Visit note: solar park operator, washing robot

The customer runs several solar parks and washes the panels with hired crews and poles. They want their own tracked, battery-powered robot that washes solar panels, steered by radio. Their own people will drive it and mend it, so worn washing parts must be changed beside the array with hand tools.

**What it has to do**
- Wash a strip at least 1.0 m wide at 45 m/min or more.
- Work on wet glass tilted up to 12 degrees, and cross 50 mm offsets between neighbouring panels.
- Press on the glass with no more than 5 kPa, averaged over its footprint.
- Stop by itself at the edge of the array. Radio reach 150 m, with an emergency stop.

**Handling**
- At most 50 kg with battery, lifted by two people. Each lifting grip takes 150 N.
- Van bay: 1.45 m wide, 1.25 m long, 0.5 m high, hose uncoupled.
- Crews will stand it on its tail, so allow 400 N at one point there.

**Supplies**
- Their chargers are 24 V. Drives total 500 W, with at least 1.5 hours on a charge.
- Water comes by a 12 mm trailing hose at up to 10 bar. Use at most 4 l/min at 3 bar. The hose loads whatever carries it with up to 65 N. The robot must not run over it.

**Surroundings**
- Outdoors in dust, sun and spray, -5 to 45 °C. Electrics to IP65.

**Business**
- 200 machines a year. They will pay about €9,000, so we need to build it for €4,500.
- Our maker is a small metalworking shop. It has no budget for moulds or press dies, and two fitters do all the assembly.

**Design reasoning**

I start with the forces. At the 50 kg limit a 12 degree slope pulls back with 490 N x sin 12 = 102 N. I add 65 N for the hose and 49 N for rolling, a tenth of the weight. That is 216 N, or 108 N a track. The glass wants a long, soft footprint, and the van wants a machine under 1.45 m wide.

**One roller, carried ahead**

A row of three spinning discs would cover a metre, but needs three drives and leaves gaps between them. One cross roller needs one motor. I make it 1,200 mm long, which leaves 100 mm of overlap a side on a 1.0 m strip. It goes in front, so the tracks run on washed glass.

Fixed rigidly to the frame, the roller would dig in whenever the tracks pitch. So the head swings up 20 degrees on two arms and rests on two M6 height bolts. Each bolt stands 29 mm ahead of the pivot and the roller 140 mm, so one turn moves the roller 140/29 x 1 = 4.8 mm. The free brush is 130 mm across with its axis 48 mm up, so the bristles press in 17 mm.

A motor on the end of the roller is the simplest drive. But it would stand out 182 mm past the right end and bring the machine to about 1,430 mm, which leaves only 20 mm in the van bay and a motor exposed to knocks. I put the motor behind the hood and bring the drive forward by a 05B chain on equal 13-tooth sprockets. The motor gives 0.637 N m x 10 x 0.92 = 5.86 N m at 300 rpm, which I rate at 5.8. At the 8.5 N m peak the chain pulls 8.5/0.0167 = 509 N, outboard of its bearings. Two 6002 bearings in the right cheek take that overhang. The far bearing floats against a wave spring, which takes up the hood's length.

The roller core is a 30 x 2 mm aluminium tube. A hexagon drives it, so it slides off sideways once two screws free the left cheek. The chain stays on.

**Tracks that fit round a narrow box**

The end wheels decide what the tracks can climb. With the tread, their radius is 77.7 mm, so a 50 mm edge meets the belt below the axle. The belly is 32 mm up and ramps to 64 mm at both ends, clear of that edge.

The belts are bought T10 polyurethane, 100 mm wide, with a rubber tread and a central guide rib. A 45-tooth pulley moves 450 mm a turn, and 3,000 rpm through 25:1 is 120 rpm, so the speed is 54 m/min. Each 150 W motor gives 0.477 x 25 x 0.8 = 9.5 N m. The slope case needs 108 N x 0.0716 m = 7.7 N m.

In-line gearmotors facing each other need at least 2 x 162 = 324 mm, and the box is 286 mm wide inside. I use right-angle gearheads with hollow shafts and lay each motor along its own side wall. They include spring-applied brakes for slopes. With the power off each must hold (102 + 65)/2 x 0.0716 = 6.0 N m at its pulley, which is still to be specified.

The belt is set to 290 N a strand. At the 250 N peak pull the slack side keeps 290 - 125 = 165 N. The pulley shaft therefore carries 580 N, between a 6003 bearing at the box and a 6001 in the outer plate, and the gearhead carries none of it. The bending is about 14 N m where the stainless shaft steps to 17 mm, or 30 MPa.

A plain tensioning screw would lose its setting as the acetal wheels and aluminium frame grow differently. Disc springs at both ends of the idler axle keep each stack between 240 and 315 N from -10 to 50 °C, by estimate. The axle can also come 19 mm forward, so the belt slides off sideways once the outer plate is away.

Two pairs of 45 mm road wheels support each lower run. They sit on swing arms that move 8 degrees, each pressed down by a spring of about 50 N.

**What €4,500 allows**

A moulded body would shed water well, but a mould of about €40,000 adds €200 to each of the first year's machines. I fold and weld the box from 5052 sheet: 3 mm for sides and deck, 2 mm for the belly. Hood, brackets and chain cover are sheet too. The outer track plates are 4 mm 6061, laser-cut.

Loaded blocks and cheeks are milled 6061, because 200 sets a year do not repay a casting pattern and the bearing seats need machining anyway. Shafts are turned 303 stainless. The pulleys are turned from acetal rod and hobbed. Their screws pass through metal sleeves, so the 18 N m peak reaches the acetal at 188 N / (10 x 12 mm) = 1.6 MPa.

**Water and hose**

Left to trail from the tail, the hose would go under a track in the first turn. A 25 mm square boom carries it 665 mm out from a swivel on the deck, and turns 159 degrees either way from astern. The hose runs inside and leaves the tube through a slot near the swivel. With 65 N at the tip, the slotted section sees 65 x 0.595 = 39 N m, about 50 MPa.

An 8 mm tube arches from the swivel to the spray bar. Five 120 degree nozzles at 260 mm pitch stand 95 mm above the glass. Each fan is about 330 mm wide there, so they overlap.

**Power, wiring and edges**

A 58 Ah pack lies under a gasketed lid. The motors take 26 A at their ratings, and controls and coils about 3 A. The three drivers sit on a 3 mm plate in heat paste on the belly, which the wash water cools. The stop button cuts the contactor and lets the brakes close. Two keyed plugs on the front chamfer serve the head, so it comes off as a unit.

Three hood sensors look down 391 mm ahead of the drive axle. Stopping from 0.9 m/s in that distance takes 0.9²/(2 x 0.391) = 1.0 m/s², and each 0.1 s of delay uses up 90 mm. One is in the middle, and the outer two cover the corners, 36 mm outside the tracks. Two probes on the tail look down 92 mm behind the idlers. At the same braking the tail probes allow only 0.43 m/s, so the controller must hold reversing to 0.4 m/s, or less once the delay is measured.

**Assembly**

The box is welded and coated first. Spacers and pivots screw onto its studs from outside. Then come shafts and gearmotors, arms, idlers and belts, and the outer plates. Electronics, battery, lid and boom follow. The head is built on its own bench by the second fitter and hung on two shoulder screws.

**Check against the brief**

- Washed width: met, 1,200 mm against 1,000.
- Speed: met, 54 m/min against 45 at the motors' rated speed, except downhill, where braking tests must set it.
- Slope: to be tested. The tracks have the torque for the case above. A brush sweeping forwards at its rated torque could push back another 5.8/0.048 = 121 N, which asks (108 + 121/2) x 0.0716 = 12 N m of each track. That is past their rating, though not past their peak, so uphill the brush must sweep backwards or be held to less torque. Grip on wet glass is unproven.
- 50 mm offsets: missed. The tracks and box clear them, but the head does not. Its chain drive hangs 18 mm above the glass at rest and about 11 mm at full lift. That is the price of a chain drive level with a roller whose axis is only 48 mm up. Crews must lift the whole front of the machine over larger edges, because raising the head alone lowers the rear of its drive. The head needs a powered lift that raises it level, drive and all, by at least 50 - 18 = 32 mm and by whatever the machine's pitching adds. Its stroke has to be worked out, and it adds mass and cost. The edge sensors rise with the head, and must be checked to still see a panel 50 mm lower.
- Glass pressure: met on average, 402 N / (2 x 490 x 100 mm) = 4.1 kPa against 5. With the hose's 65 N bearing down it is 4.8 kPa, which leaves the head lift and feet about 2 kg before the tracks must grow. Peaks under the wheels are to be tested.
- Mass: met without the head lift and the feet, which may add 50 - 41 = 9 kg at most. My sum of the pieces is 41 kg, which I use for the specification, the glass pressure and the grips, and the first machine must be weighed.
- Van bay: met, 1,299 x 1,030 mm with the boom swung to the right, 1,130 mm long with it astern, and about 0.37 m high, in a bay of 1,450 x 1,250 x 500 mm.
- Grips: to be tested. Two handles and two slots in the track plates share 402 N, 100 N each on average, but the slots are nearer the middle of the machine and carry more than the handles. They stay within 150 N each only if the centre of mass, still to be worked out, lies at least 364 x (402 - 300)/402 = 92 mm ahead of them.
- Tail: missed for standing alone. Two rubber buffers take the set-down. 400 N on one is 0.6 MPa in the rubber; the wall behind it is to be tested. The two stand side by side, so the machine must be leaned or held, with the boom swung clear. Let go, it could topple onto someone, so it needs fold-out feet on both sides of the buffers' line that let it stand alone. Their spread has to be worked out from the centre of mass, with the head at either end of its 20 degree swing, as nothing holds it when the machine is upright.
- Hose load: 65 N puts 50 MPa in the boom, against a yield of 170 MPa. Fatigue at its slot and at the spindle's seal grooves has to be worked out, and the complete swivel is to be tested.
- Hose kept clear of the tracks: to be tested in tight turns and in reverse. Backing further than the boom's overhang of 465 - 323 = 142 mm needs a reel or a helper to draw in the slack.
- Drives: met, 150 + 150 + 200 = 500 W at 24 V. That leaves nothing for the head lift, which may run only while the brush motor is off.
- Chargers: open. The pack fills at 29.4 V, so the customer must say whether theirs suit seven lithium cells in series.
- Running time: to be tested. With every motor at its rating and 80% of the pack used, it is 0.8 x 58/29 = 1.6 h. That is a thin margin, and a pack at -5 °C gives less, so it may need more cells.
- Water: met, 5 x 0.6 = 3 l/min at 3 bar, of 4 allowed. The 10 bar limit is to be tested.
- Radio: the receiver is rated for 200 m; to be tested on site.
- Emergency stop: missed by radio. The tail button cuts all three drives. One on the handset isn't in the model yet, and needs a receiver whose fail-safe output breaks the tail button's circuit, so that the contactor opens and the brakes close.
- Edge stop: missed in reverse at a slanting edge. The rest is to be tested, above all when the robot meets an edge at an angle. A corner sensor may then see it first. Behind the hood it would have only 141 mm, and stopping from 0.9 m/s in that takes 2.9 m/s², which wet glass may not give. The robot could then fall off the array, so both corner sensors stand level with the middle one, behind skirt windows like its own, where they too get 391 mm and need 1.0 m/s². They are easier to knock there. In reverse the corners are not covered: the tail probes stand 124 mm from the middle, and the tracks reach out 260 mm. At an edge more than atan(92/(260 - 124)) = 34 degrees off square, a track passes it before a probe sees it. The robot could then back off the array, so the tail probes must move outside the tracks too. Down a 12 degree slope gravity adds 9.81 x sin 12 = 2.0 m/s², about 3 in all, so downhill speed must be held to what braking tests on wet glass allow.
- IP65: to be tested on the closed box.
- Temperature: belt tension is covered by estimate. The pack at full load in the sun is to be tested.
- Field repair: met for the roller, which two screws free. A new bristle sleeve also needs a punch for its pin, and the splash lip needs the skirt taken off first.
- Build cost: not costed. Folded sheet, hobbed rod and stock gearmotors serve it. Parts and the two fitters' hours must be summed against €4,500 before release.

**Reversing, 50 mm steps, standing on the tail and the radio stop**

The model that follows still has its tail probes between the tracks, no head lift, only two buffers to stand on and no emergency stop by radio. All four changes hold up its release: the probes, feet and radio stop because people could be hurt, the lift because the brief asks for 50 mm.

design.py (build123d, millimetres) builds the pieces and their assembly, and ends with product, the parts list, where each made piece names the folder of its shop programs. Its other words: bodies: what moves as one, the first standing still; joins: how the copies of a body hold; joints: a tree, each at 0 in the pose drawn; holds_by: the pair that keeps a setting, or hand, or load; stops: copies that meet at the end of a range; couples: gears, screws, belts and cables; rolls: how it runs on the floor; springs: their two ends; cables: drawn only; order: each copy with the way it comes from, and how far; show: about six seconds of the product at work; along: threaded on before the wire is fixed; in_place: wound, tied or threaded where it sits; yearly: how many are made in a year; spec: the ratings, loads, sizes and flows of such a product; drives: what moves each axis; tools: tool points with their payload; unit: two parts of one bought reducer or screw. Part 1 of 4:

FILE: design.py
"""Tracked solar panel washing robot. It drives toward -y; +x is its left. Sizes named _X are measured from the middle outward."""

import functools
from math import acos, asin, atan2, cos, degrees, hypot, pi, radians, sin, tan

from build123d import *


SIDES = (-1, 1)  # right, left
UP, DOWN, AHEAD, ASTERN, LEFT, RIGHT = (0, 0, 1), (0, 0, -1), (0, -1, 0), (0, 1, 0), (1, 0, 0), (-1, 0, 0)
EDGE = 0.5  # lead-in on turned ends and seats
GRIP, SEAT, SLIP = 0.01, 0.01, 0.02  # where the shaft turns, bearing journals are m5 and their seats M7; a floating seat is G7
COARSE = {3: 0.5, 4: 0.7, 5: 0.8, 6: 1, 8: 1.25}
CLEAR = {3: 3.4, 4: 4.5, 5: 5.5, 6: 6.6, 8: 8.2}
CLINCH = {3: (4.2, 6.3, 1.5), 4: (5.4, 7.9, 2), 5: (6.4, 8.7, 2)}  # hole, body, height
STANDOFF = {3: 4.2, 4: 7.1}
BEARINGS = {6000: (10, 26, 8, 15.1), 6001: (12, 28, 8, 17.1), 6002: (15, 32, 9, 20.4), 6003: (17, 35, 10, 22.8)}
PIPE_D, PIPE_PITCH, PIPE_CORE = 9.73, 0.907, 8.8  # G1/8
PANEL_D, AERIAL_D, VENT_D = 22, 12, 12  # M22 x 1, M12 x 1 and M12 x 1.5 panel threads
FLANGE_PCD = 70  # four M5 in each gearhead
KEY_W, KEY_DEPTH, KEY_OVER = 5, 3, 2.3  # DIN 6885

# Track: T10 belt of 143 teeth with a notched guide rib and a rubber tread, tensioned to 290 N a strand against a peak pull of 250 N
BELT_PITCH, PULLEY_TEETH, PULLEY_R = 10, 45, 70.7
HOB_MODULE, HOB_SHIFT, PULLEY_BACKLASH = 3, 1, 0.8
TOOTH_H, TOOTH_BASE, TOOTH_TIP, BELT_BACK, TREAD_T = 2.5, 5.3, 3.5, 2, 5
RIB_W, RIB_H, RIB_PLAY = 20, 7, 1  # it runs in the end wheels' grooves, and with this play between the road wheels
TREAD_BLOCKS, TREAD_GROOVES = 26, 15
TRACK_W, TRACK_X, AXLE_Y = 100, 210, 245
AXLE_Z = PULLEY_R + BELT_BACK + TREAD_T

# Box
BOX_X, SIDE_T, DECK_T, DECK_R, SKIN_T, SKIN_R = 146, 3, 3, 4, 2, 2
NOSE_Y, TAIL_Y, DECK_Z, NOSE_CHAMFER = -320, 325, 160, 36
BELLY_Z, RAMP_L, RAMP_H, BELLY_LIP = 32, 40, 32, 10  # both ends rise inside the tracks' round, so that a 60 step meets the treads first
RAMP_Z = BELLY_Z + RAMP_H
INSIDE_X, FLOOR_Z = BOX_X - SIDE_T, BELLY_Z + SKIN_T
SOCKET_X = 30
REAR_PANEL = {"switch": (75, 115), "gauge": (0, 115), "stop": (-75, 115), "aerial": (-38, 88), "vent": (-38, 138)}
TAIL_GLANDS = [(s * 124, 128) for s in SIDES]
BUFFER, TAIL_BUFFERS = (30, 40, 20), [(s * 93, 84) for s in SIDES]  # across, high and stud; they stand out past the probes and controls, and the robot is set down on them

# Edge probes: a pair on the rear wall, 90 behind the idlers
PROBE, PROBE_BOLT, REAR_PROBE = (26, 16, 24), 8, (124, 82)

# Lid
LID_X, LID_FRONT, LID_BACK, LID_Z, LID_H = 127, -144, 280, 179, 17
RIM_INSET, RIM_H, RIM_R, RIM_SEAM, HATCH_INSET, LID_GASKET_T = 13, 12.5, 6, 0.5, 17, 6
LID_Y, LID_L = (LID_FRONT + LID_BACK) / 2, LID_BACK - LID_FRONT
LID_GASKET = [(10.5, 11), (21, 3)]  # inset and corner radius of its two edges
RIM = (2 * (LID_X - RIM_INSET), LID_L - 2 * RIM_INSET)
HINGE_X, HINGE_Y, HINGE_Z, HINGE_W, HINGE_FOOT, HINGE_SCREW = 83, -153, 168, 44, 14, 16
LATCH_Z, LATCH_PIN, LATCH_THREAD, LATCH_STROKE = 167.5, 3, 4.5, 3.5
KEEPER, KEEPER_Y, KEEPER_RAMP, KEEPER_LAND = (20, 9, 16.5), LID_BACK - LATCH_THREAD - 5, 30, 0.5  # the pin's nose comes down on the ramp, clear of the land
BEACON_Y = 75

# Track frame
PLATE_X, PLATE_T, PLATE_HALF, PLATE_NECK, PLATE_SHOULDER, PLATE_WAIST = 263, 4, 47, 24, 158, 186
HAND_SLOT = (130, 30, 85)  # length, height, level
SPAN = PLATE_X - BOX_X
SPACER_D, SPACER_Y, SPACER_RISE, END_TAP = 12, 156, 30, 15
SPACERS = [(e * SPACER_Y, AXLE_Z + v * SPACER_RISE) for e in SIDES for v in SIDES] + [(0, AXLE_Z - SPACER_RISE)]
PIVOT_Y, WHEEL_Y, WHEEL_D, SPRING_BAR_Z = 126, 63, 45, 112
WHEEL_Z = TREAD_T + BELT_BACK + TOOTH_H + WHEEL_D / 2
PIVOTS, SPRING_BARS = [(e * PIVOT_Y, AXLE_Z) for e in SIDES], [(e * WHEEL_Y, SPRING_BAR_Z) for e in SIDES]
SPRING_BAR_W, SPRING_BAR_H, BAR_FOOT, FOOT_STUD = 20, 12, (5, 52), 19
SPANNER_L = 8  # flats on the spacers and pivots
ARM_T, ARM_SWING, ARM_PAD_Z, HORN_R, PIVOT_BUSH = 20, 8, 55, 5, (12, 14, 9, 20)
SPRING_D, SPRING_WIRE, SPRING_COILS, SPRING_PRELOAD, POCKET_D, POCKET_DEPTH = 16, 2, 10, 10, 16.5, 3
SPRING_L = SPRING_BAR_Z - SPRING_BAR_H / 2 - ARM_PAD_Z + 2 * POCKET_DEPTH
WHEEL_SEAT, WHEEL_OUT = 41, 46  # washer face and outer face from the middle of the track
WHEEL_LAND = ARM_T / 2 - BEARINGS[6000][2]  # half the width between the two bearings
ARM_WHEEL = (PIVOT_Y - WHEEL_Y, WHEEL_Z - AXLE_Z)

# Track drive: a right-angle gearmotor lies along each side of the box, on the bearing housing's spigot
GEARHEAD_SIZE, GEARHEAD_W, MOTOR_D, PLANETARY_L, MOTOR_L, BRAKE_L, TRACK_RATIO = 80, 64, 60, 45, 85, 32, 25
GEARHEAD_L, MOTOR_X = GEARHEAD_SIZE / 2 + PLANETARY_L, INSIDE_X - GEARHEAD_W / 2
HOUSING_PILOT, PILOT_L, HOUSING_FLANGE, INNER_BEARING_X, SEAL_X, HOUSING_END = 44, 3, 8, 148, 160, 168
HOLDER_PILOT, HOLDER_BOLT, HOLDER_SHOULDER = 28, 19, 3  # the bearing stops this far short of the plate, so that its shoulder joins the pilot to the body
HUB_X, HUB_D, WEB_X, FACE_X, OUTER_BEARING_X = 208, 30, 232, 244, PLATE_X - HOLDER_SHOULDER - BEARINGS[6001][2]
OUTER_BEARING_END = OUTER_BEARING_X + BEARINGS[6001][2]
KEY_L, KEYS_X = 20, (127, 227)
SHAFT_END, CENTRE_D = 113, 4
HUB_BOLT_R, LIGHT_HOLE_R, LIGHT_HOLE_D, RIM_BORE = 24, 43, 20, 120
PULLEY_SLEEVE_D = 10  # metal sleeves in the web take the screws' clamp, and pass 18 N m to the acetal at 1.6 MPa

# Idler and its tensioner; the belt's rib needs 18.1 of slack-off to slide over both wheels. Each end of the axle slides, and a screw loads it
# through disc springs: from -10 to 50 C the wheels and the frame move it 1.1 either way, and each stack gives 240 to 315 N
IDLER_R, SLACK_OFF, TAKE_UP = PULLEY_R - TOOTH_H, 18, 5
IDLER_WEB, IDLER_HUB_D, IDLER_HUB_L, IDLER_FLANGE, IDLER_BOLT_R = 12, 44, 50, (68, 8), 27
IDLER_SEAT, IDLER_SLIP = 0.03, 0.01  # the outer rings turn under the load: C3 bearings in P6 seats, which still grip at 50 C, on a g6 axle that slides in by hand
DISC, DISCS, STACK_L = (12, 5.2, 0.5), 24, 15.5  # 21.6 long when free, and set to this length
JACK_Y, JACK_H, JACK_BLOCK, JACK_BOLT, JACK_L = 210, 6.5, (10, 24, 12), 7.5, 40
AXLE_NOSE, AXLE_FLOAT = 12, 0.2  # the axle screw tightens on this nose, and leaves the plate free
GUIDE_Y, GUIDE, GUIDE_BOLT, AXLE_END_D, AXLE_FLATS = 242, (64, 46, 12), 17, 16, 12
DRAW_X, DRAW_L = BOX_X + JACK_H, 60  # the inner end is drawn back by a screw that a key reaches from astern

# Battery and electronics
PACK, PACK_X, PACK_Y, TRAY_PLAY, TRAY_RIM, TRAY_LUG, PAD_T = (170, 230, 108), 18, 140, 1, 20, 40, 3
TRAY_X = PACK[0] / 2 + TRAY_PLAY + SKIN_T + SKIN_R
PACK_Z = FLOOR_Z + SKIN_T
PACK_BAR_Y, PACK_BAR_Z, PACK_BAR_W, TONGUE_W, THUMB_X = 50, PACK_Z + PACK[2] + PAD_T - 1, 30, 16, -100  # the pack lies to the left, and leaves 18 round the thumb screw
SHELF_X, SHELF_Y, SHELF_T = 76, (-276, 15), 3
SHELF_TOP = FLOOR_Z + SHELF_T
SHELF_POSTS = [(s * 69.5, y) for y in (-120, 5) for s in SIDES]
DRIVER, DRIVERS = (58, 84, 28), {"right": (-31, -222), "brush": (-31, -116), "left": (31, -222)}
CONTACTOR, CONTACTOR_AT, BUS, BUS_AT = (36, 36, 45), (42, -140), (18, 56, 20), (11, -116)
FUSE, FUSE_AT, CONTROL_FUSE, CONTROL_FUSE_AT = (24, 52, 24), (51, -24), (16, 26, 22), (42, -87)
EAR, EAR_T = 10, 3.5
BOARD, BOARD_AT, BOARD_POST = (100, 72, 1.6), (-13, -24), 10
BOARD_HOLES = [(a * (BOARD[0] / 2 - 5), b * (BOARD[1] / 2 - 5)) for a in SIDES for b in SIDES]
BOARD_Z = FLOOR_Z + BOARD_POST
PLUG_PITCH, PLUG_ROW = 13, 30
BOARD_PLUGS = {name: ((k - 2.5) * PLUG_PITCH, row * PLUG_ROW) for row, names in (
    (-1, ("right brake", "right driver", "brush driver", "head sensors", "left driver", "left brake")),
    (1, ("right probe", "receiver", "gauge", "stop", "beacon", "left probe"))) for k, name in enumerate(names)} | {"coil": (42, -12), "supply": (44, 10)}

# Swivel and boom
SWIVEL_Y, STAND_X, STAND_FOOT_X, STAND_L, STAND_Z, STAND_WINDOW, STAND_BOLT = -200, 37, 60, 70, 228, 36, (52.5, 20)
STAND_T, STAND_R = 4, 5
PORT_Z, UNION_D, UNION_BOTTOM, UNION_TOP, PORT_FLAT, SPINDLE_D, WATER_BORE = 204, 40, 178, 234, 18.5, 18, 7
NECK_D, NECK_PITCH = 30, 1.5  # the nut's core passes over the bush's flange
UNION_BUSH, RING_Z, RING_ROOT, RING_GROOVE, RING_CORD = (SPINDLE_D, 20, 12, 26), (193, 216), 15.7, 2.1, 1.5
UNION_BORE = SPINDLE_D + 0.2  # the spindle runs in the bushes and clears the sealing lands
BOOM_HUB_Z, BOOM_HUB_D, BOOM_HUB_H, BOOM_SET_Z, ELBOW_Z = UNION_TOP + 1, 28, 34, 258, 283
TUBE, TUBE_WALL, BOOM_Z, BOOM_REACH, BOOM_ANGLE = 25, 2, 251, 665, 28
BOOM_SLOT, BOOM_PLUG, BOOM_BOLT = (62, 222, 15), 54, 44
PEG_R = 28  # a screw head under the boom meets one on the stand, 20 degrees short of the arched tube either way
HOSE_D, FEED_D, HOSE_GROMMET_T = 12, 8, 8
HOSE_GROMMETS = (BOOM_SLOT[1], BOOM_REACH - HOSE_GROMMET_T)

# Head
FLOAT_Y, FLOAT_Z, FLOAT_LIFT = -348, 75, 20
BRACKET_X, BRACKET_IN, BRACKET_T, BRACKET_R, BRACKET_Z, BRACKET_TIP = 128, 80, 6, 9, (60, 120), -385  # the brush motor's cable passes between the tip and the hood
BRACKET_BOLTS = [(108, 109), (92, 109), (100, 84)]
WASHER_T, LINK_T, LINK_BOSS, LINK_BUSH = 1.6, 10, 13, (10, 12, 9, 18)
LINK_X = BRACKET_X + WASHER_T + 1.2  # bush flange and end float
LIFT_STOP, STOP_D, STOP_GAP, SHOULDER_L = (-377, 68), 9.98, 2, 12  # a pin under each arm bears its height bolt, and meets its toe at full lift
SHOULDER_SCREW = (STOP_D, 8, 13, (16, 7))  # ISO 7379, for pivots and pins alike: shoulder, thread, its length and head
HOOD_X, HOOD_T, END_T, HOOD_FRONT, HOOD_BACK, HOOD_Z, HOOD_LIP_Z = 613, 1.5, 3, -591, -398, 155, 111
HOOD_FOLDS = [(HOOD_BACK, 62), (HOOD_BACK, 101), (-432, 137), (-470, HOOD_Z), (HOOD_FRONT, HOOD_Z), (HOOD_FRONT, HOOD_LIP_Z)]
END_X = HOOD_X + END_T
BEAM_Y, BEAM_Z, LINK_BOLT, LINK_TAP = HOOD_BACK - HOOD_T - TUBE / 2, 86.5, 5.5, 11
LINK_TOP, LINK_NOTCH = FLOAT_Z + LINK_BOSS, LIFT_STOP[1] + round(STOP_D) / 2 + STOP_GAP
LINK_STEP, LINK_HIGH, HEIGHT_BOLT_L = LIFT_STOP[0] + 8, BEAM_Z + TUBE / 2, 30  # the arm keeps the beam's height until past its height bolt
HEAD_ROOM = {5: 9, 6: 11.5}  # screw heads pass through the beam's front wall
HANDLE_X, HANDLE_BOLT = 284, 66
ROLLER, BRUSH_D, BRUSH_X, CORE_D, CORE_WALL, SLEEVE_D, CORE_X, PIN_X = (-488, 48), 130, 600, 30, 2, 44, 596, 582
ENGAGEMENT = BRUSH_D / 2 - ROLLER[1]
CHEEK_T, CHEEK_SEAT, BOSS_D, LEFT_CHEEK_T, LEFT_SEAT = 12, 9.5, 40, 14, 12
WAVE_SPRING, WAVE_H = (32, 27.5, 0.4), 2.5  # it keeps the roller on its drive, and takes up 1 either way in the hood's length
DOG, DOG_X, SPIGOT_X = 17, 589, 560  # the roller is driven by a hexagon, and comes off it when its left cheek is taken away
CHEEK_X = HOOD_X - CHEEK_T
CHEEK_BOLTS, DRIVE_BOLTS = [(-461, 99), (-477, 85)], [(-422, 44), (-448, 36), (-446, 64)]
LEFT_BOLTS = [CHEEK_BOLTS[0], DRIVE_BOLTS[0]]
MOTOR_AT, TENSIONER, DRIVE_T, DRIVE_HALF, DRIVE_UNDER, DRIVE_NOSE = (-340, 51), (-433, 82), 12, 36, 32, 30
DRIVE_X = END_X + DRIVE_T
BRUSH_RATIO, BRUSH_FRAME, BRUSH_PILOT, BRUSH_GEAR_L, BRUSH_MOTOR_L, BRUSH_SHAFT = 10, 60, 50, 72, 110, 14
CHAIN_PITCH, CHAIN_LINKS, SPROCKET_TEETH, CHAIN_X, CHAIN_KEY_X, CHAIN_KEY_L = 8, 52, 13, 639, 643, 14  # 05B chain
SPROCKET_R = CHAIN_PITCH / 2 / sin(pi / SPROCKET_TEETH)
CHAIN_WHEELS = [ROLLER, MOTOR_AT, TENSIONER]
TENSION_SLOT = [(TENSIONER[0], TENSIONER[1] + rise) for rise in (-1, 14)]  # the idler rises in it, and takes up 13.6 of chain, or 3.3% of wear
NUT_SLOT = (10.3, 5.5, 2)  # width, depth and overrun of the channel behind it, which keeps the idler's nut from turning
CASE_R, CASE_DROP, CASE_POST_L = 26.5, 1.5, 35  # the greased chain has 3.3 of room above, and 6.3 under its lower run, which is set to sag 3
CASE_PLAY = 0.2  # the band slips over the case back, which places it
CASE_X = DRIVE_X + SKIN_T + CASE_POST_L + HOOD_T
CASE_POSTS = [(-406, 44), (-406, 64)]  # the cover is screwed on from under the hood
MOTOR_COVER_X, MOTOR_COVER_Y, MOTOR_COVER_Z = 385, -303, (36, 87)
BAR, BAR_X, BAR_AT, NOZZLES_X, LUG_X, LUG_BOLT, LUG_BOLT_Z = 16, 545, (-574, 117), [260 * k for k in range(-2, 3)], 255, 10, 138
LIP_T, LIP_Z, LIP_BOLTS, LIP_BOLT_Z, STRIP_H, STRIP_T = 1.5, 55, [150 * (k - 3.5) for k in range(8)], 118.5, 12, 5  # the screws pass between the sensor brackets
SENSOR_W, SENSOR_REACH, SENSOR_H, SENSOR_BOLT_X, SENSOR_FOOT_Z, SENSOR_BOLTS_Y = 50, 72, 30, 15, 144, (-614, -654)
SENSORS_X = (0, -296, 296)  # the outer two stand 36 outside the tracks, so an edge at any angle meets them at least 391 before the track
GLAND_D, CLIP_RISE = 16, 5.6
CONDUIT_D, CONDUIT_WALL, CONDUIT_L, CONDUIT_FALL = 10, 1, 178, 2.5  # the hood sensor's lead crosses the brush chamber in this tube, which drains astern
SPLITTER, SPLITTER_X, LEAD_DOWN, LEAD_CLIPS_X = (44, 26, 12), 90, 8, (-210, -150, 150, 210)
BARREL_Y, BARREL_Z, WINDOW, WINDOW_DOWN = -636, 94, (44, 62), 48  # the hood sensor's barrel ends at the skirt, whose window clears a beam of 20 degrees by 9
SKIRT_T, SKIRT_R, SKIRT_Y, SKIRT_BULGE, SKIRT_BACK, SKIRT_BOLTS = 1.5, 6, -598, (-664, 108), -520, [(-530, 83), (-563, 80)]
SKIRT_LEAN, SKIRT_SWEEP, SKIRT_FLARE = 12, 9.5, 43
STAY_X, STAY_W, STAY_DOWN, STAY_BOLT, STAY_FOOT = 36, 16, 52, 69, 77  # a leg of the sensor bracket holds the skirt on each side of its window; the last three run down the skirt
SKIRT_TOP, SKIRT_HEM = [(570, HOOD_Z), (400, 124), (180, 107)], [(570, 26), (440, 40)]


def at(point, way=UP, across=None):
    """A place whose z points along way."""
    return Location(Plane(origin=point, z_dir=way, x_dir=across))


def outward(side, x, y, z, way=1):
    """A place on one side whose z points away from the middle (or toward it) and whose x points ahead."""
    return at((side * x, y, z), (side * way, 0, 0), AHEAD)


def flat_at(side, x, thickness):
    """The place of a plate that is drawn in the side view and lies from x outward."""
    return Location(Plane.YZ.offset(x if side > 0 else -x - thickness))


def circle_of(radius, count=4, start=45, centre=(0, 0)):
    return [(centre[0] + radius * cos(a := radians(start + 360 * k / count)), centre[1] + radius * sin(a)) for k in range(count)]


def upright(edges):
    face = Face(Wire(edges))
    return face if face.normal_at().Z > 0 else -face


def outline(corners):
    """The face inside corners (x, y) or (x, y, radius)."""
    spots, arcs = [Vector(c[0], c[1]) for c in corners], []
    for k, (spot, corner) in enumerate(zip(spots, corners)):
        back, on = (spots[k - 1] - spot).normalized(), (spots[(k + 1) % len(spots)] - spot).normalized()
        radius, half = corner[2] if len(corner) > 2 else 0, radians(back.get_angle(on)) / 2
        arcs.append((spot + back * radius / tan(half), spot + (back + on).normalized() * radius * (1 / sin(half) - 1), spot + on * radius / tan(half)) if radius else (spot,))
    edges = []
    for arc, following in zip(arcs, arcs[1:] + arcs[:1]):
        edges += [Edge.make_three_point_arc(*arc)] if len(arc) > 1 else []
        edges.append(Edge.make_line(arc[-1], following[0]))
    return upright(edges)


def belted(circles):
    """The face inside a band laid anticlockwise round circles (x, y, radius)."""
    ways = [atan2(b[1] - a[1], b[0] - a[0]) - acos((a[2] - b[2]) / hypot(b[0] - a[0], b[1] - a[1])) for a, b in zip(circles, circles[1:] + circles[:1])]
    on = lambda c, angle: Vector(c[0] + c[2] * cos(angle), c[1] + c[2] * sin(angle))
    edges = []
    for k, circle in enumerate(circles):
        wrap = (ways[k] - ways[k - 1]) % (2 * pi)
        edges.append(Edge.make_three_point_arc(*(on(circle, ways[k - 1] + wrap * share) for share in (0, 0.5, 1))))
        edges.append(Edge.make_line(on(circle, ways[k]), on(circles[(k + 1) % len(circles)], ways[k])))
    return upright(edges)


def blended(faces, radius):
    """Faces joined to one, with its sharp corners rounded."""
    face = faces[0].fuse(*faces[1:]).clean().faces()[0]
    sharp = []
    for corner in face.vertices():
        a, b = [edge.tangent_at(Vector(corner)) for edge in face.edges() if any((Vector(v) - Vector(corner)).length < 1e-5 for v in edge.vertices())]
        sharp += [corner] if a.cross(b).length > 0.02 else []
    return face.fillet_2d(radius, sharp)


def folded(points, thickness, radius):
    """The section of a folded sheet. One face runs through points, the metal lies to its left, and radius is the inside one."""
    spots = [Vector(*p) for p in points]
    lefts = [Vector(0, 0, 1).cross(b - a).normalized() for a, b in zip(spots, spots[1:])]
    near, far = [], []
    for k, spot in enumerate(spots):
        a, b = lefts[max(k - 1, 0)], lefts[min(k, len(lefts) - 1)]
        other, turn = spot + (a + b) * thickness / (1 + a.dot(b)), a.cross(b).Z
        radii = (0, 0) if abs(turn) < 1e-6 else (radius + thickness, radius) if turn > 0 else (radius, radius + thickness)
        near.append((spot.X, spot.Y, radii[0]))
        far.append((other.X, other.Y, radii[1]))
    return outline(near + far[::-1])


def lathe_profile(start, outside, inside=(), edge=EDGE):
    """Half section (r, z) of a turned piece from steps (diameter, up to z). Outer corners are chamfered, and a journal is met by a 1 mm taper."""
    def run(steps):
        sizes, levels = [0, *(d for d, _ in steps), 0], [start, *(end for _, end in steps)]
        taper = lambda k, beside: 0 < sizes[k + beside] - sizes[k] < 0.4
        return [(sizes[k] / 2, z) for k in range(1, len(levels)) for z in (levels[k - 1] + taper(k, -1), levels[k] - taper(k, 1))]

    return chamfered(run(outside) + run(inside or [(0, outside[-1][1])])[::-1], edge)


def chamfered(points, edge=EDGE):
    broken = []
    for k, point in enumerate(points):
        spot = Vector(*point[:2])
        back, on = Vector(*points[k - 1][:2]) - spot, Vector(*points[(k + 1) % len(points)][:2]) - spot
        size = min(edge, round(0.3 * min(back.length, on.length), 1))
        if len(point) == 2 and point[0] and size >= 0.2 and on.normalized().cross(back.normalized()).Z > 0.9:
            broken += [tuple(spot + way.normalized() * size)[:2] for way in (back, on)]
        else:
            broken.append(point)
    return broken


def spin(profile, mode=Mode.ADD):
    revolve(Plane.XZ * outline(profile), Axis.Z, mode=mode)


def slab(face, start, end, plane=Plane.XY, mode=Mode.ADD):
    """Extrudes a face that is drawn on plane from one level to another."""
    extrude(plane.offset(start) * face, end - start, dir=plane.z_dir, mode=mode)


def rod(d, start, end, points=((0, 0),), plane=Plane.XY, mode=Mode.ADD):
    with Locations(*(Location(plane) * Pos(x, y, (start + end) / 2) for x, y in points)):
        Cylinder(d / 2, abs(end - start), mode=mode)


def holes(d, start, end, points=((0, 0),), plane=Plane.XY):
    rod(d, start, end, points, plane, Mode.SUBTRACT)


def block(x, y, z, mode=Mode.ADD):
    """A box between pairs of limits."""
    with Locations((sum(x) / 2, sum(y) / 2, sum(z) / 2)):
        Box(abs(x[1] - x[0]), abs(y[1] - y[0]), abs(z[1] - z[0]), mode=mode)


def square(width, height, radius=0, centre=(0, 0)):
    return outline([(centre[0] + a * width / 2, centre[1] + b * height / 2, radius) for a, b in ((-1, -1), (1, -1), (1, 1), (-1, 1))])


def slot(length, width, centre=(0, 0)):
    return belted([(centre[0] + e * (length - width) / 2, centre[1], width / 2) for e in SIDES])


def hexagon(across):
    return outline(circle_of(across / 2 / cos(pi / 6), 6, 0))


def tap_drill(d, depth):
    """Core diameter and full depth of the hole under a blind thread."""
    return round(d - COARSE[d] + 0.01, 1), depth + 3 * COARSE[d]


def drilled(d, depth, place):
    """A blind hole with the drill's point, going in against the place's z."""
    with Locations(place):
        add(Solid.revolve(Plane.XZ * outline([(0, 0), (0, -depth - d / 2 / tan(radians(70))), (d / 2, -depth), (d / 2, 0)]), 360, Axis.Z), mode=Mode.SUBTRACT)


def tapped(d, depth, *places):
    for place in places:
        drilled(*tap_drill(d, depth), place)
        holes(d, -depth, 0, plane=Plane(place))


def lead_in(d, place):
    with Locations(place):
        Cone(d / 2 - 1, d / 2 + EDGE, 1 + EDGE, align=(Align.CENTER, Align.CENTER, Align.MAX), mode=Mode.SUBTRACT)


def keyway(d, middle, length):
    """A shaft's key seat on its +x side."""
    slab(Rot(0, 0, 90) * slot(length, KEY_W, (middle, 0)), d / 2 - KEY_DEPTH, d / 2 + 1, Plane.YZ, Mode.SUBTRACT)


def hub_keyway(d, start, end):
    block((0, d / 2 + KEY_OVER), (-KEY_W / 2, KEY_W / 2), (start, end), Mode.SUBTRACT)


FRONT = Plane(origin=(0, 0, 0), x_dir=(1, 0, 0), z_dir=AHEAD)  # (x, z) seen from ahead; its levels are -y
NOSE_SLOPE = Plane(origin=(0, NOSE_Y + NOSE_CHAMFER / 2, DECK_Z - NOSE_CHAMFER / 2), x_dir=(1, 0, 0), z_dir=(0, -1, 1))
HOOD_SLOPE = Plane(origin=(0, (HOOD_FOLDS[1][0] + HOOD_FOLDS[2][0]) / 2, (HOOD_FOLDS[1][1] + HOOD_FOLDS[2][1]) / 2), x_dir=(1, 0, 0), z_dir=(0, HOOD_FOLDS[2][1] - HOOD_FOLDS[1][1], HOOD_FOLDS[1][0] - HOOD_FOLDS[2][0]))
MOTOR_BOLTS = circle_of(FLANGE_PCD / 2)
GUIDE_BOLTS = [(GUIDE_Y, AXLE_Z + v * GUIDE_BOLT) for v in SIDES]
JACK_BOLTS = [(JACK_Y, AXLE_Z + v * JACK_BOLT) for v in SIDES]
FOOT_STUDS = [(y + e * FOOT_STUD, z) for y, z in SPRING_BARS for e in SIDES]
REAR_PROBE_BOLTS = [(s * REAR_PROBE[0] + e * PROBE_BOLT, REAR_PROBE[1]) for s in SIDES for e in SIDES]
BRACKET_HOLES = [(s * x, z) for s in SIDES for x, z in BRACKET_BOLTS]
STAND_HOLES = [(s * STAND_BOLT[0], SWIVEL_Y + e * STAND_BOLT[1]) for s in SIDES for e in SIDES]
HINGE_BOLTS_X = [s * HINGE_X + e * HINGE_SCREW for s in SIDES for e in SIDES]
BEAM_HOLES = {5: [(s * (LINK_X + LINK_T / 2), BEAM_Z + v * LINK_BOLT) for s in SIDES for v in SIDES], 6: [(s * HANDLE_X + e * HANDLE_BOLT, BEAM_Z) for s in SIDES for e in SIDES]}
UNITS = [*((DRIVER, spot) for spot in DRIVERS.values()), (CONTACTOR, CONTACTOR_AT), (BUS, BUS_AT), (FUSE, FUSE_AT), (CONTROL_FUSE, CONTROL_FUSE_AT)]
UNIT_BOLTS = [(x, y + e * (size[1] + EAR) / 2) for size, (x, y) in UNITS for e in SIDES]
BOARD_BOLTS = [(BOARD_AT[0] + x, BOARD_AT[1] + y) for x, y in BOARD_HOLES]


# ---------------------------------------------------------------- box and lid

def make_box_side():
    bend, keel = DECK_R + DECK_T, SKIN_R + SKIN_T
    with BuildPart() as side:
        slab(outline([(NOSE_Y, RAMP_Z, keel), (NOSE_Y + RAMP_L, BELLY_Z, keel), (TAIL_Y - RAMP_L, BELLY_Z, keel), (TAIL_Y, RAMP_Z, keel),
                      (TAIL_Y, DECK_Z, 1), (NOSE_Y + NOSE_CHAMFER, DECK_Z, bend), (NOSE_Y, DECK_Z - NOSE_CHAMFER, bend)]), 0, SIDE_T)
        holes(HOUSING_PILOT + 0.3, 0, SIDE_T, [(-AXLE_Y, AXLE_Z)])
        holes(CLEAR[5], 0, SIDE_T, circle_of(FLANGE_PCD / 2, centre=(-AXLE_Y, AXLE_Z)))
        holes(5, 0, SIDE_T, SPACERS + PIVOTS + FOOT_STUDS + GUIDE_BOLTS)  # flush studs close these
    return side.part


def make_deck():
    with BuildPart() as deck:
        slab(folded([(TAIL_Y, RAMP_Z), (TAIL_Y, DECK_Z), (NOSE_Y + NOSE_CHAMFER, DECK_Z), (NOSE_Y, DECK_Z - NOSE_CHAMFER), (NOSE_Y, RAMP_Z)], DECK_T, DECK_R), -INSIDE_X, INSIDE_X, Plane.YZ)
        slab(square(2 * (LID_X - HATCH_INSET), LID_L - 2 * HATCH_INSET, 8, (0, LID_Y)), DECK_Z - DECK_T, DECK_Z, mode=Mode.SUBTRACT)
        holes(CLINCH[4][0], DECK_Z - DECK_T, DECK_Z, STAND_HOLES + [(x, HINGE_Y - HINGE_FOOT) for x in HINGE_BOLTS_X])
        holes(PANEL_D + 0.3, -DECK_T, 0, [(s * SOCKET_X, 0) for s in SIDES], NOSE_SLOPE)
        holes(CLINCH[5][0], -NOSE_Y - DECK_T, -NOSE_Y, BRACKET_HOLES, FRONT)
        for name, spot in REAR_PANEL.items():
            holes({"aerial": AERIAL_D, "vent": VENT_D}.get(name, PANEL_D) + 0.3, -TAIL_Y, DECK_T - TAIL_Y, [spot], FRONT)
        holes(VENT_D + 0.3, -TAIL_Y, DECK_T - TAIL_Y, TAIL_GLANDS, FRONT)
        holes(CLEAR[3], -TAIL_Y, DECK_T - TAIL_Y, REAR_PROBE_BOLTS, FRONT)
        holes(CLEAR[8], -TAIL_Y, DECK_T - TAIL_Y, TAIL_BUFFERS, FRONT)
    return deck.part


def make_belly():  # its lips lap inside the deck's end walls
    rise = RAMP_H * (1 - DECK_T / RAMP_L)
    front, back = ([(y + e * DECK_T, RAMP_H + BELLY_LIP), (y + e * DECK_T, rise), (y + e * RAMP_L, 0)] for y, e in ((NOSE_Y, 1), (TAIL_Y, -1)))
    with BuildPart() as belly:
        slab(folded(front + back[::-1], SKIN_T, SKIN_R), -INSIDE_X, INSIDE_X, Plane.YZ)
        holes(4, 0, SKIN_T, SHELF_POSTS)
    return belly.part


def make_hatch_rim():
    with BuildPart() as rim:
        slab(square(*RIM, RIM_R + DECK_T), 0, RIM_H)
        slab(square(RIM[0] - 2 * DECK_T, RIM[1] - 2 * DECK_T, RIM_R), 0, RIM_H, mode=Mode.SUBTRACT)
        block((-RIM_SEAM / 2, RIM_SEAM / 2), (-LID_L / 2, 0), (0, RIM_H), Mode.SUBTRACT)  # the butt is welded shut
    return rim.part


def make_latch_keeper():  # it stands outside the lid's seal, and its ramp pushes the pin back as the lid shuts
    (wide, gap, high), under = KEEPER, LATCH_Z + LATCH_PIN / 2 - DECK_Z
    half = [(gap / 2, under, 1.5), (gap / 2, 0), (wide / 2, 0), (wide / 2, high, 3)]
    with BuildPart() as keeper:
        slab(outline(half + [(-p[0], *p[1:]) for p in half[::-1]]), 0, PLATE_T)
        split(bisect_by=Plane(origin=(0, high, KEEPER_LAND), z_dir=(0, tan(radians(KEEPER_RAMP)), 1)), keep=Keep.BOTTOM)
    return keeper.part


def make_lid():
    bend, half, ear = SKIN_R + SKIN_T, LID_L / 2, SKIN_T + 0.2
    with BuildPart() as lid:
        slab(folded([(LID_X, -LID_H), (LID_X, 0), (-LID_X, 0), (-LID_X, -LID_H)], SKIN_T, SKIN_R), bend - half, half - bend, FRONT)
        slab(folded([(half, -LID_H), (half, 0), (-half, 0), (-half, -LID_H)], SKIN_T, SKIN_R), bend - LID_X, LID_X - bend, Plane.YZ)
        for s in SIDES:  # the flanges reach on into the corners
            block((s * LID_X, s * (LID_X - SKIN_T)), (ear - half, half - ear), (-LID_H, -bend))
            block((ear - LID_X, LID_X - ear), (s * half, s * (half - SKIN_T)), (-LID_H, -bend))
        holes(PANEL_D + 0.3, -SKIN_T, 0, [(0, BEACON_Y - LID_Y)])
        holes(CLEAR[4], half - SKIN_T, half, [(x, HINGE_Z - LID_Z) for x in HINGE_BOLTS_X], FRONT)
        holes(CLINCH[5][0], -half, SKIN_T - half, [(0, LATCH_Z - LID_Z)], FRONT)
    return lid.part


def make_lid_gasket():
    with BuildPart() as gasket:
        for (inset, radius), mode in zip(LID_GASKET, (Mode.ADD, Mode.SUBTRACT)):
            slab(square(2 * (LID_X - inset), LID_L - 2 * inset, radius), 0, LID_GASKET_T, mode=mode)
    return gasket.part


def make_battery_tray():
    half_l, high = PACK[1] / 2 + TRAY_PLAY + SKIN_T + SKIN_R, PACK_BAR_Z - FLOOR_Z
    lugs = [(THUMB_X - 8, high - SKIN_T), (-TRAY_X, high - SKIN_T), (-TRAY_X, 0), (TRAY_X, 0), (TRAY_X, high + DECK_T + 6)]
    tabs = [(-TRAY_X, TRAY_RIM), (-TRAY_X, 0), (TRAY_X, 0), (TRAY_X, TRAY_RIM)]
    with BuildPart() as tray:
        slab(folded([(-half_l, TRAY_RIM), (-half_l, 0), (half_l, 0), (half_l, TRAY_RIM)], SKIN_T, SKIN_R), 10 - TRAY_X, TRAY_X - 10, Plane.YZ)
        for section, y in ((lugs, PACK_BAR_Y), (tabs, -PACK_BAR_Y)):
            slab(folded(section, SKIN_T, SKIN_R), -y - TRAY_LUG / 2, TRAY_LUG / 2 - y, FRONT)
        for e in SIDES:
            slab(square(120, 64, 10, (0, e * 62)), 0, SKIN_T, mode=Mode.SUBTRACT)
        slab(square(TONGUE_W + 2, DECK_T + 1, 0.5, (PACK_BAR_Y, high + (DECK_T - 1) / 2)), TRAY_X - SKIN_T, TRAY_X, Plane.YZ, Mode.SUBTRACT)
        holes(CLINCH[5][0], high - SKIN_T, high, [(THUMB_X, PACK_BAR_Y)])
    return tray.part


def make_battery_bar():  # its tongue hooks into the tray's left lug
    shoulder = TRAY_X - SKIN_T - 1
    half = [(THUMB_X - 8, PACK_BAR_W / 2, 5), (shoulder, PACK_BAR_W / 2, 2), (shoulder, TONGUE_W / 2, 0.5), (TRAY_X + 4, TONGUE_W / 2, 3)]
    with BuildPart() as bar:
        slab(outline(half + [(x, -y, radius) for x, y, radius in half[::-1]]), 0, DECK_T)
        holes(CLEAR[5], 0, DECK_T, [(THUMB_X, 0)])
    return bar.part


def make_battery_pad():
    with BuildPart() as pad:
        slab(square(PACK[0] - 20, 26, 3), 0, PAD_T)
    return pad.part


def make_electronics_plate():  # it lies in heat paste on a bare patch of the belly, which the wash water cools
    with BuildPart() as plate:
        slab(square(2 * SHELF_X, SHELF_Y[1] - SHELF_Y[0], 5, (0, sum(SHELF_Y) / 2)), 0, SHELF_T)
        holes(CLEAR[4], 0, SHELF_T, SHELF_POSTS)
        holes(STANDOFF[4], 0, SHELF_T, UNIT_BOLTS)
        holes(STANDOFF[3], 0, SHELF_T, BOARD_BOLTS)
    return plate.part


def make_control_board():  # lacquered against dew once it is tested
    with BuildPart() as board:
        slab(square(*BOARD[:2]), 0, BOARD[2])
        holes(3.2, 0, BOARD[2], BOARD_HOLES)
    return board.part


# ---------------------------------------------------------------- track unit

def make_track_plate():
    upper = [(-PLATE_WAIST, PLATE_NECK, 20), (-PLATE_SHOULDER, PLATE_HALF, 30), (PLATE_SHOULDER, PLATE_HALF, 30), (PLATE_WAIST, PLATE_NECK, 20)]
    nose, tail, tip = -AXLE_Y - PLATE_NECK - 4, AXLE_Y + PLATE_NECK + 2 * TAKE_UP, PLATE_NECK - 1
    corners = [(nose, PLATE_NECK, tip), *upper, (tail, PLATE_NECK, tip)]
    with BuildPart() as plate:
        slab(outline([(y, AXLE_Z - z, r) for y, z, r in corners] + [(y, AXLE_Z + z, r) for y, z, r in corners[::-1]]), 0, PLATE_T)
        slab(slot(*HAND_SLOT[:2], (0, HAND_SLOT[2])), 0, PLATE_T, mode=Mode.SUBTRACT)
        slab(slot(AXLE_NOSE + 0.3 + 2 * TAKE_UP, AXLE_NOSE + 0.3, (AXLE_Y, AXLE_Z)), 0, PLATE_T, mode=Mode.SUBTRACT)
        holes(HOLDER_PILOT + 0.3, 0, PLATE_T, [(-AXLE_Y, AXLE_Z)])
        holes(CLEAR[5], 0, PLATE_T, SPACERS + PIVOTS + SPRING_BARS)
        holes(CLEAR[4], 0, PLATE_T, [(e * HOLDER_BOLT - AXLE_Y, AXLE_Z) for e in SIDES])
        holes(4, 0, PLATE_T, JACK_BOLTS)  # flush studs
    return plate.part


def turned(profile, *threads):
    """A turned piece; threads are (size, depth) in its upper end and, if there is a second, in its lower end."""
    levels = [p[1] for p in profile]
    with BuildPart() as piece:
        spin(profile)
        for thread, end in zip(threads, (at((0, 0, max(levels))), at((0, 0, min(levels)), DOWN))):
            tapped(*thread, end)
    return piece.part


ARM_PLAY = ARM_T / 2 + 1.1  # bush flange and end float
SPACER = lathe_profile(0, [(SPACER_D, SPAN)])
ARM_PIVOT = lathe_profile(BOX_X, [(16, TRACK_X - ARM_PLAY), (PIVOT_BUSH[0] - 0.05, PLATE_X)])
PIVOT_SLEEVE = lathe_profile(TRACK_X + ARM_PLAY, [(16, PLATE_X)], [(12, PLATE_X)], 0.3)
WHEEL_AXLE = lathe_profile(0.2 - WHEEL_SEAT, [(9.95, 0.2 - ARM_T / 2), (10 + GRIP, -WHEEL_LAND), (13, WHEEL_LAND), (10 + GRIP, ARM_T / 2 - 0.2), (9.95, WHEEL_SEAT - 0.2)])
ROAD_WHEEL = lathe_profile(ARM_T / 2, [(14, RIB_W / 2 + RIB_PLAY), (WHEEL_D, WHEEL_OUT)], [(10, WHEEL_SEAT), (26, WHEEL_OUT)])
DRIVE_SHAFT = lathe_profile(SHAFT_END, [(14.96, BOX_X), (17 + GRIP, INNER_BEARING_X + 10), (20, HUB_X), (16.96, FACE_X - 0.5), (12 + GRIP, OUTER_BEARING_END - 0.2)])
BEARING_HOUSING = lathe_profile(INSIDE_X - PILOT_L, [(HOUSING_PILOT - 0.03, BOX_X), (84, BOX_X + HOUSING_FLANGE), (48, HOUSING_END)], [(30, INNER_BEARING_X), (35 - SEAT, HOUSING_END)])
PULLEY_HUB = lathe_profile(HUB_X, [(HUB_D, WEB_X - 8), (64, WEB_X), (HUB_D - 0.05, FACE_X)], [(17, FACE_X)])
HUB_SPACER = lathe_profile(FACE_X, [(24, OUTER_BEARING_X - 3), (16.5, OUTER_BEARING_X)], [(12.1, OUTER_BEARING_X)], 0.3)  # the shaft screw clamps inner ring, spacer and hub against the shaft's shoulder
BEARING_HOLDER = lathe_profile(OUTER_BEARING_X - 1, [(48, PLATE_X), (HOLDER_PILOT, PLATE_X + PLATE_T)], [(28 - SEAT, OUTER_BEARING_END), (22, PLATE_X + PLATE_T)])
GUIDE_END, IDLER_FRONT, IDLER_BACK = BOX_X + GUIDE[2] + 0.2, TRACK_X - IDLER_HUB_L / 2, TRACK_X + IDLER_HUB_L / 2
IDLER_AXLE = lathe_profile(BOX_X + 0.5, [(AXLE_END_D, GUIDE_END), (20, IDLER_FRONT), (17 - IDLER_SLIP, IDLER_BACK), (16.9, PLATE_X - 0.5), (AXLE_NOSE, PLATE_X + PLATE_T + AXLE_FLOAT)])
IDLER_LAND, IDLER_FACE = IDLER_HUB_L / 2 - BEARINGS[6003][2], -IDLER_WEB / 2
IDLER_HUB = lathe_profile(-IDLER_HUB_L / 2, [(IDLER_HUB_D, IDLER_FACE - IDLER_FLANGE[1]), (IDLER_FLANGE[0], IDLER_FACE), (IDLER_HUB_D - 0.05, IDLER_HUB_L / 2)],
                          [(35 - IDLER_SEAT, -IDLER_LAND), (31, IDLER_LAND), (35 - IDLER_SEAT, IDLER_HUB_L / 2)])
IDLER_SLEEVE = lathe_profile(IDLER_BACK, [(22, PLATE_X - 0.1)], [(17, PLATE_X - 0.1)])
GUIDE_GROOVE, GROOVE_LEAD = (PULLEY_R - RIB_H - 0.5, RIB_W / 2 + 0.3), 1  # radius and half width, and the chamfer that leads the rib in
DISH = (61, 50, 10)  # radius at the rim and at the web, and the fillet between


def belt_rim(radius):
    floor, half = GUIDE_GROOVE
    flank = [(floor, half, 0), (radius - GROOVE_LEAD, half, 0), (radius, half + GROOVE_LEAD, 0), (radius, TRACK_W / 2)]
    return [(r, -z, *sharp) for r, z, *sharp in flank[::-1]] + flank


WEB, FACE = WEB_X - TRACK_X, FACE_X - TRACK_X
DRIVE_PULLEY = chamfered(belt_rim(PULLEY_R) + [(RIM_BORE / 2, TRACK_W / 2), (RIM_BORE / 2, FACE, 3), (HUB_D / 2, FACE), (HUB_D / 2, WEB), (RIM_BORE / 2, WEB, 5), (RIM_BORE / 2, -TRACK_W / 2)])
IDLER_HALF = [(DISH[0], TRACK_W / 2, 0), (DISH[1], IDLER_WEB / 2, DISH[2]), (IDLER_HUB_D / 2, IDLER_WEB / 2)]
IDLER = chamfered(belt_rim(IDLER_R) + IDLER_HALF + [(p[0], -p[1], *p[2:]) for p in IDLER_HALF[::-1]])
HUB_BOLTS, LIGHT_HOLES, IDLER_BOLTS = circle_of(HUB_BOLT_R), circle_of(LIGHT_HOLE_R, start=0), circle_of(IDLER_BOLT_R)
SPACER_FLATS, PIVOT_FLATS = 10, 13


def flats(across, start, end):
    for s in SIDES:
        block((-across, across), (s * across / 2, s * across), (start, end), Mode.SUBTRACT)


def make_spacer():
    with BuildPart() as spacer:
        add(turned(SPACER, (5, END_TAP), (5, END_TAP)))
        flats(SPACER_FLATS, SPAN - SPANNER_L, SPAN)
    return spacer.part


def make_arm_pivot():
    with BuildPart() as pivot:
        add(turned(ARM_PIVOT, (5, END_TAP), (5, END_TAP)))
        flats(PIVOT_FLATS, BOX_X, BOX_X + SPANNER_L)
    return pivot.part


def make_pivot_sleeve():
    return turned(PIVOT_SLEEVE)


def make_wheel_axle():
    return turned(WHEEL_AXLE, (5, END_TAP), (5, END_TAP))


def make_road_wheel():
    return turned(ROAD_WHEEL)


def make_idler():
    with BuildPart() as idler:
        spin(IDLER)
        holes(CLEAR[5], IDLER_FACE, -IDLER_FACE, IDLER_BOLTS)
    return idler.part


def make_idler_hub():
    with BuildPart() as hub:
        spin(IDLER_HUB)
        holes(5, IDLER_FACE - IDLER_FLANGE[1], IDLER_FACE, IDLER_BOLTS)
    return hub.part


def make_idler_axle():  # its flats run in the guide, and keep the draw screw's thread in line
    with BuildPart() as axle:
        add(turned(IDLER_AXLE, (8, 18)))
        flats(AXLE_FLATS, BOX_X, GUIDE_END)
        holes(5, -AXLE_END_D, AXLE_END_D, [(0, DRAW_X)], Plane.YZ)
    return axle.part


def make_idler_sleeve():
    return turned(IDLER_SLEEVE)


def spring_bar_outline():
    half = [(0, BAR_FOOT[1] / 2, 1), (BAR_FOOT[0], BAR_FOOT[1] / 2, 1), (BAR_FOOT[0], SPRING_BAR_W / 2, 3.2), (SPAN, SPRING_BAR_W / 2, 1)]
    return outline(half + [(x, -y, radius) for x, y, radius in half[::-1]])


def make_spring_bar():
    with BuildPart() as bar:
        slab(spring_bar_outline(), -SPRING_BAR_H / 2, SPRING_BAR_H / 2)
        holes(POCKET_D, -SPRING_BAR_H / 2, POCKET_DEPTH - SPRING_BAR_H / 2, [(TRACK_X - BOX_X, 0)])
        holes(CLEAR[5], 0, BAR_FOOT[0], [(e * FOOT_STUD, 0) for e in SIDES], Plane.YZ)
        tapped(5, END_TAP, at((SPAN, 0, 0), LEFT))
    return bar.part

def swing_arm_outline():
    reach = PIVOT_Y - SPACER_Y + SPACER_D / 2 + HORN_R
    horns = Vector(reach, -SPACER_RISE), Vector(reach, SPACER_RISE).rotate(Axis.Z, -ARM_SWING)  # one rests on the lower spacer, and one meets the upper at full bump
    pad, (x, z) = ARM_PAD_Z - AXLE_Z, ARM_WHEEL
    limbs = [belted([(0, 0, 11), end]) for end in (*((horn.X, horn.Y, HORN_R) for horn in horns), (x, z, 16.5))]
    return blended([*limbs, outline([(x - 35, z + 15), (x + 13, z), (x + 13, pad), (x - 35, pad)])], 3.5)


def make_swing_arm():
    with BuildPart() as arm:
        slab(swing_arm_outline(), -ARM_T / 2, ARM_T / 2)
        holes(PIVOT_BUSH[1], -ARM_T / 2, ARM_T / 2)
        holes(22, -ARM_T / 2, ARM_T / 2, [ARM_WHEEL])
        for s in SIDES:  # a bearing goes in from each side, against the land between them
            holes(26 - SEAT, s * WHEEL_LAND, s * ARM_T / 2, [ARM_WHEEL])
            lead_in(26, at((*ARM_WHEEL, s * ARM_T / 2), (0, 0, s)))
            lead_in(PIVOT_BUSH[1], at((0, 0, s * ARM_T / 2), (0, 0, s)))
        holes(POCKET_D, -POCKET_DEPTH, POCKET_DEPTH, plane=Plane(at((ARM_WHEEL[0], ARM_PAD_Z - AXLE_Z, 0), ASTERN)))
    return arm.part


def make_arm_spring():
    with BuildPart() as spring:
        rod(SPRING_D, 0, SPRING_L)
        holes(SPRING_D - 2 * SPRING_WIRE, 0, SPRING_L)
    return spring.part


def make_drive_shaft():
    with BuildPart() as shaft:
        spin(DRIVE_SHAFT)
        tapped(5, END_TAP, at((0, 0, OUTER_BEARING_END - 0.2)))
        spin([(0, SHAFT_END), (CENTRE_D / 2, SHAFT_END), (0, SHAFT_END + CENTRE_D / 2 / tan(pi / 6))], Mode.SUBTRACT)
        for d, x in zip((15, 17), KEYS_X):
            keyway(d, x, KEY_L)
    return shaft.part


def make_bearing_housing():
    with BuildPart() as housing:
        spin(BEARING_HOUSING)
        holes(CLEAR[5], BOX_X, BOX_X + HOUSING_FLANGE, MOTOR_BOLTS)
    return housing.part


def make_pulley_hub():
    with BuildPart() as hub:
        spin(PULLEY_HUB)
        hub_keyway(17, HUB_X, FACE_X)
        holes(5, WEB_X - 8, WEB_X, HUB_BOLTS)
    return hub.part


def make_hub_spacer():
    return turned(HUB_SPACER)


def tooth_gap():  # a standard hob cuts the T10 gap 4 deep, and the tips are turned down after it
    pressure, involute = radians(20), lambda angle: tan(angle) - angle
    pitch_r = HOB_MODULE * PULLEY_TEETH / 2
    base_r, root_r = pitch_r * cos(pressure), pitch_r + (HOB_SHIFT - 1.25) * HOB_MODULE
    gap = HOB_MODULE * (pi / 2 - 2 * HOB_SHIFT * tan(pressure)) + PULLEY_BACKLASH
    half = lambda r: gap / 2 / pitch_r - involute(pressure) + involute(acos(base_r / r))
    flank = [(r * cos(half(r)), r * sin(half(r))) for r in (root_r, root_r + 2, PULLEY_R + 0.2)]
    lower, upper = [Vector(x, -y) for x, y in flank], [Vector(x, y) for x, y in flank[::-1]]
    return upright([Edge.make_three_point_arc(*lower), Edge.make_line(lower[-1], upper[0]), Edge.make_three_point_arc(*upper), Edge.make_line(upper[-1], lower[0])])


def make_drive_pulley():
    with BuildPart() as pulley:
        spin(DRIVE_PULLEY)
        holes(LIGHT_HOLE_D, WEB, FACE, LIGHT_HOLES)
        holes(PULLEY_SLEEVE_D, WEB, FACE, HUB_BOLTS)
        with BuildSketch(Plane.XY.offset(-TRACK_W / 2)):
            with PolarLocations(0, PULLEY_TEETH):
                add(tooth_gap())
        extrude(amount=TRACK_W, mode=Mode.SUBTRACT)
    return pulley.part


def make_bearing_holder():
    with BuildPart() as holder:
        spin(BEARING_HOLDER)
        holes(4, OUTER_BEARING_X - 1, PLATE_X, [(e * HOLDER_BOLT, 0) for e in SIDES])
    return holder.part


FLAT_HALF = (AXLE_END_D ** 2 - AXLE_FLATS ** 2) ** 0.5 / 2
GUIDE_SLOT = [(AXLE_Y - GUIDE_Y + travel, 0) for travel in (-SLACK_OFF - FLAT_HALF, TAKE_UP + FLAT_HALF)]


def make_axle_guide():
    with BuildPart() as guide:
        slab(square(*GUIDE[:2], 8), 0, GUIDE[2])
        slab(belted([(*end, AXLE_FLATS / 2 + 0.1) for end in GUIDE_SLOT]), 0, GUIDE[2], mode=Mode.SUBTRACT)
        holes(CLEAR[5], 0, GUIDE[2], [(0, v * GUIDE_BOLT) for v in SIDES])
        holes(CLEAR[5], 0, GUIDE[0] / 2, [(0, DRAW_X - BOX_X)], Plane.YZ)
    return guide.part


def make_jack_block():
    with BuildPart() as jack:
        slab(square(*JACK_BLOCK[:2], 1), 0, JACK_BLOCK[2])
        holes(CLEAR[4], 0, JACK_BLOCK[2], [(0, v * JACK_BOLT) for v in SIDES])
        holes(CLEAR[5], -JACK_BLOCK[0], JACK_BLOCK[0], [(0, JACK_H)], Plane.YZ)
    return jack.part


# ---------------------------------------------------------------- swivel and boom

STAND_UNDER, SPINDLE_END, SPINDLE_TOP = STAND_Z - STAND_T, UNION_BOTTOM - 1.2, BOOM_HUB_Z + BOOM_HUB_H
UNION_RELIEF, PIPE_DEPTH = (NECK_D - 2.3, 3), 8
UNION_BODY = lathe_profile(UNION_BOTTOM, [(UNION_D, STAND_UNDER), (NECK_D, UNION_TOP)], [(UNION_BUSH[1], UNION_BOTTOM + UNION_BUSH[2]), (UNION_BORE, UNION_TOP - UNION_BUSH[2]), (UNION_BUSH[1], UNION_TOP)])
SPINDLE = lathe_profile(SPINDLE_END, [(SPINDLE_D - 0.06, SPINDLE_TOP)])
SPINDLE_GROOVES = [(RING_ROOT, z - RING_GROOVE / 2, z + RING_GROOVE / 2) for z in RING_Z]
GALLERY = [(UNION_BORE / 2, PORT_Z - 8), (SPINDLE_D / 2 + 1, PORT_Z - 6), (SPINDLE_D / 2 + 1, PORT_Z + 6), (UNION_BORE / 2, PORT_Z + 8)]  # the seals pass clear of the port
SPINDLE_BORE_DEPTH = SPINDLE_TOP - PORT_Z + 4


def groove(root, start, end):
    spin([(root / 2, start), (root, start), (root, end), (root / 2, end)], Mode.SUBTRACT)


def make_swivel_stand():
    high, foot = STAND_Z - DECK_Z, STAND_T
    with BuildPart() as stand:
        slab(folded([(STAND_FOOT_X, foot), (STAND_X, foot), (STAND_X, high), (-STAND_X, high), (-STAND_X, foot), (-STAND_FOOT_X, foot)], STAND_T, STAND_R), -STAND_L / 2, STAND_L / 2, FRONT)
        holes(STAND_WINDOW, -STAND_X, STAND_X, [(0, high / 2)], Plane.YZ)
        holes(NECK_D + 0.3, high - STAND_T, high)
        holes(CLEAR[6], high - STAND_T, high, [(0, -PEG_R)])
        holes(CLEAR[4], 0, foot, [(x, y - SWIVEL_Y) for x, y in STAND_HOLES])
    return stand.part


def make_union_body():
    with BuildPart() as body:
        spin(UNION_BODY)
        groove(UNION_RELIEF[0], STAND_UNDER, STAND_UNDER + UNION_RELIEF[1])
        spin(GALLERY, Mode.SUBTRACT)
        holes(16, PORT_FLAT, UNION_D, [(0, PORT_Z)], FRONT)
        holes(PIPE_D, 0, UNION_D, [(0, PORT_Z)], FRONT)
    return body.part


def make_swivel_spindle():
    with BuildPart() as spindle:
        spin(SPINDLE)
        for sizes in SPINDLE_GROOVES:
            groove(*sizes)
        drilled(WATER_BORE, SPINDLE_BORE_DEPTH, at((0, 0, SPINDLE_TOP)))
        drilled(PIPE_CORE, PIPE_DEPTH + 2.5, at((0, 0, SPINDLE_TOP)))
        holes(PIPE_D, SPINDLE_TOP - PIPE_DEPTH, SPINDLE_TOP)
        holes(5, -SPINDLE_D, SPINDLE_D, [(0, PORT_Z)], Plane.YZ)
        tapped(8, 12, at((0, 0, SPINDLE_END), DOWN))
    return spindle.part


PLUG_SIZE, PLUG_Z = TUBE - 2 * TUBE_WALL - 0.3, BOOM_Z - BOOM_HUB_Z


def boom_plug_outline():
    return blended([Face(Wire.make_circle(BOOM_HUB_D / 2)), square(BOOM_PLUG, PLUG_SIZE, 0, (BOOM_PLUG / 2, 0))], 5.5)


def make_boom_hub():
    with BuildPart() as hub:
        rod(BOOM_HUB_D, 0, BOOM_HUB_H)
        slab(boom_plug_outline(), PLUG_Z - PLUG_SIZE / 2, PLUG_Z + PLUG_SIZE / 2)
        holes(SPINDLE_D, 0, BOOM_HUB_H)
        lead_in(SPINDLE_D, at((0, 0, 0), DOWN))
        holes(6, 0, BOOM_HUB_H, [(PEG_R, 0)])
        holes(4, 0, BOOM_HUB_H, [(BOOM_BOLT, 0)])
        holes(4, -BOOM_HUB_D, 0, [(0, BOOM_SET_Z - BOOM_HUB_Z)], FRONT)
    return hub.part


BOOM_START = BOOM_HUB_D / 2


def square_tube(start, end):
    slab(square(TUBE, TUBE), start, end, Plane.YZ)
    slab(square(TUBE - 2 * TUBE_WALL, TUBE - 2 * TUBE_WALL), start, end, Plane.YZ, Mode.SUBTRACT)


def boom_slot_outline():
    return slot(BOOM_SLOT[1] - BOOM_SLOT[0], BOOM_SLOT[2], ((BOOM_SLOT[0] + BOOM_SLOT[1]) / 2, 0))
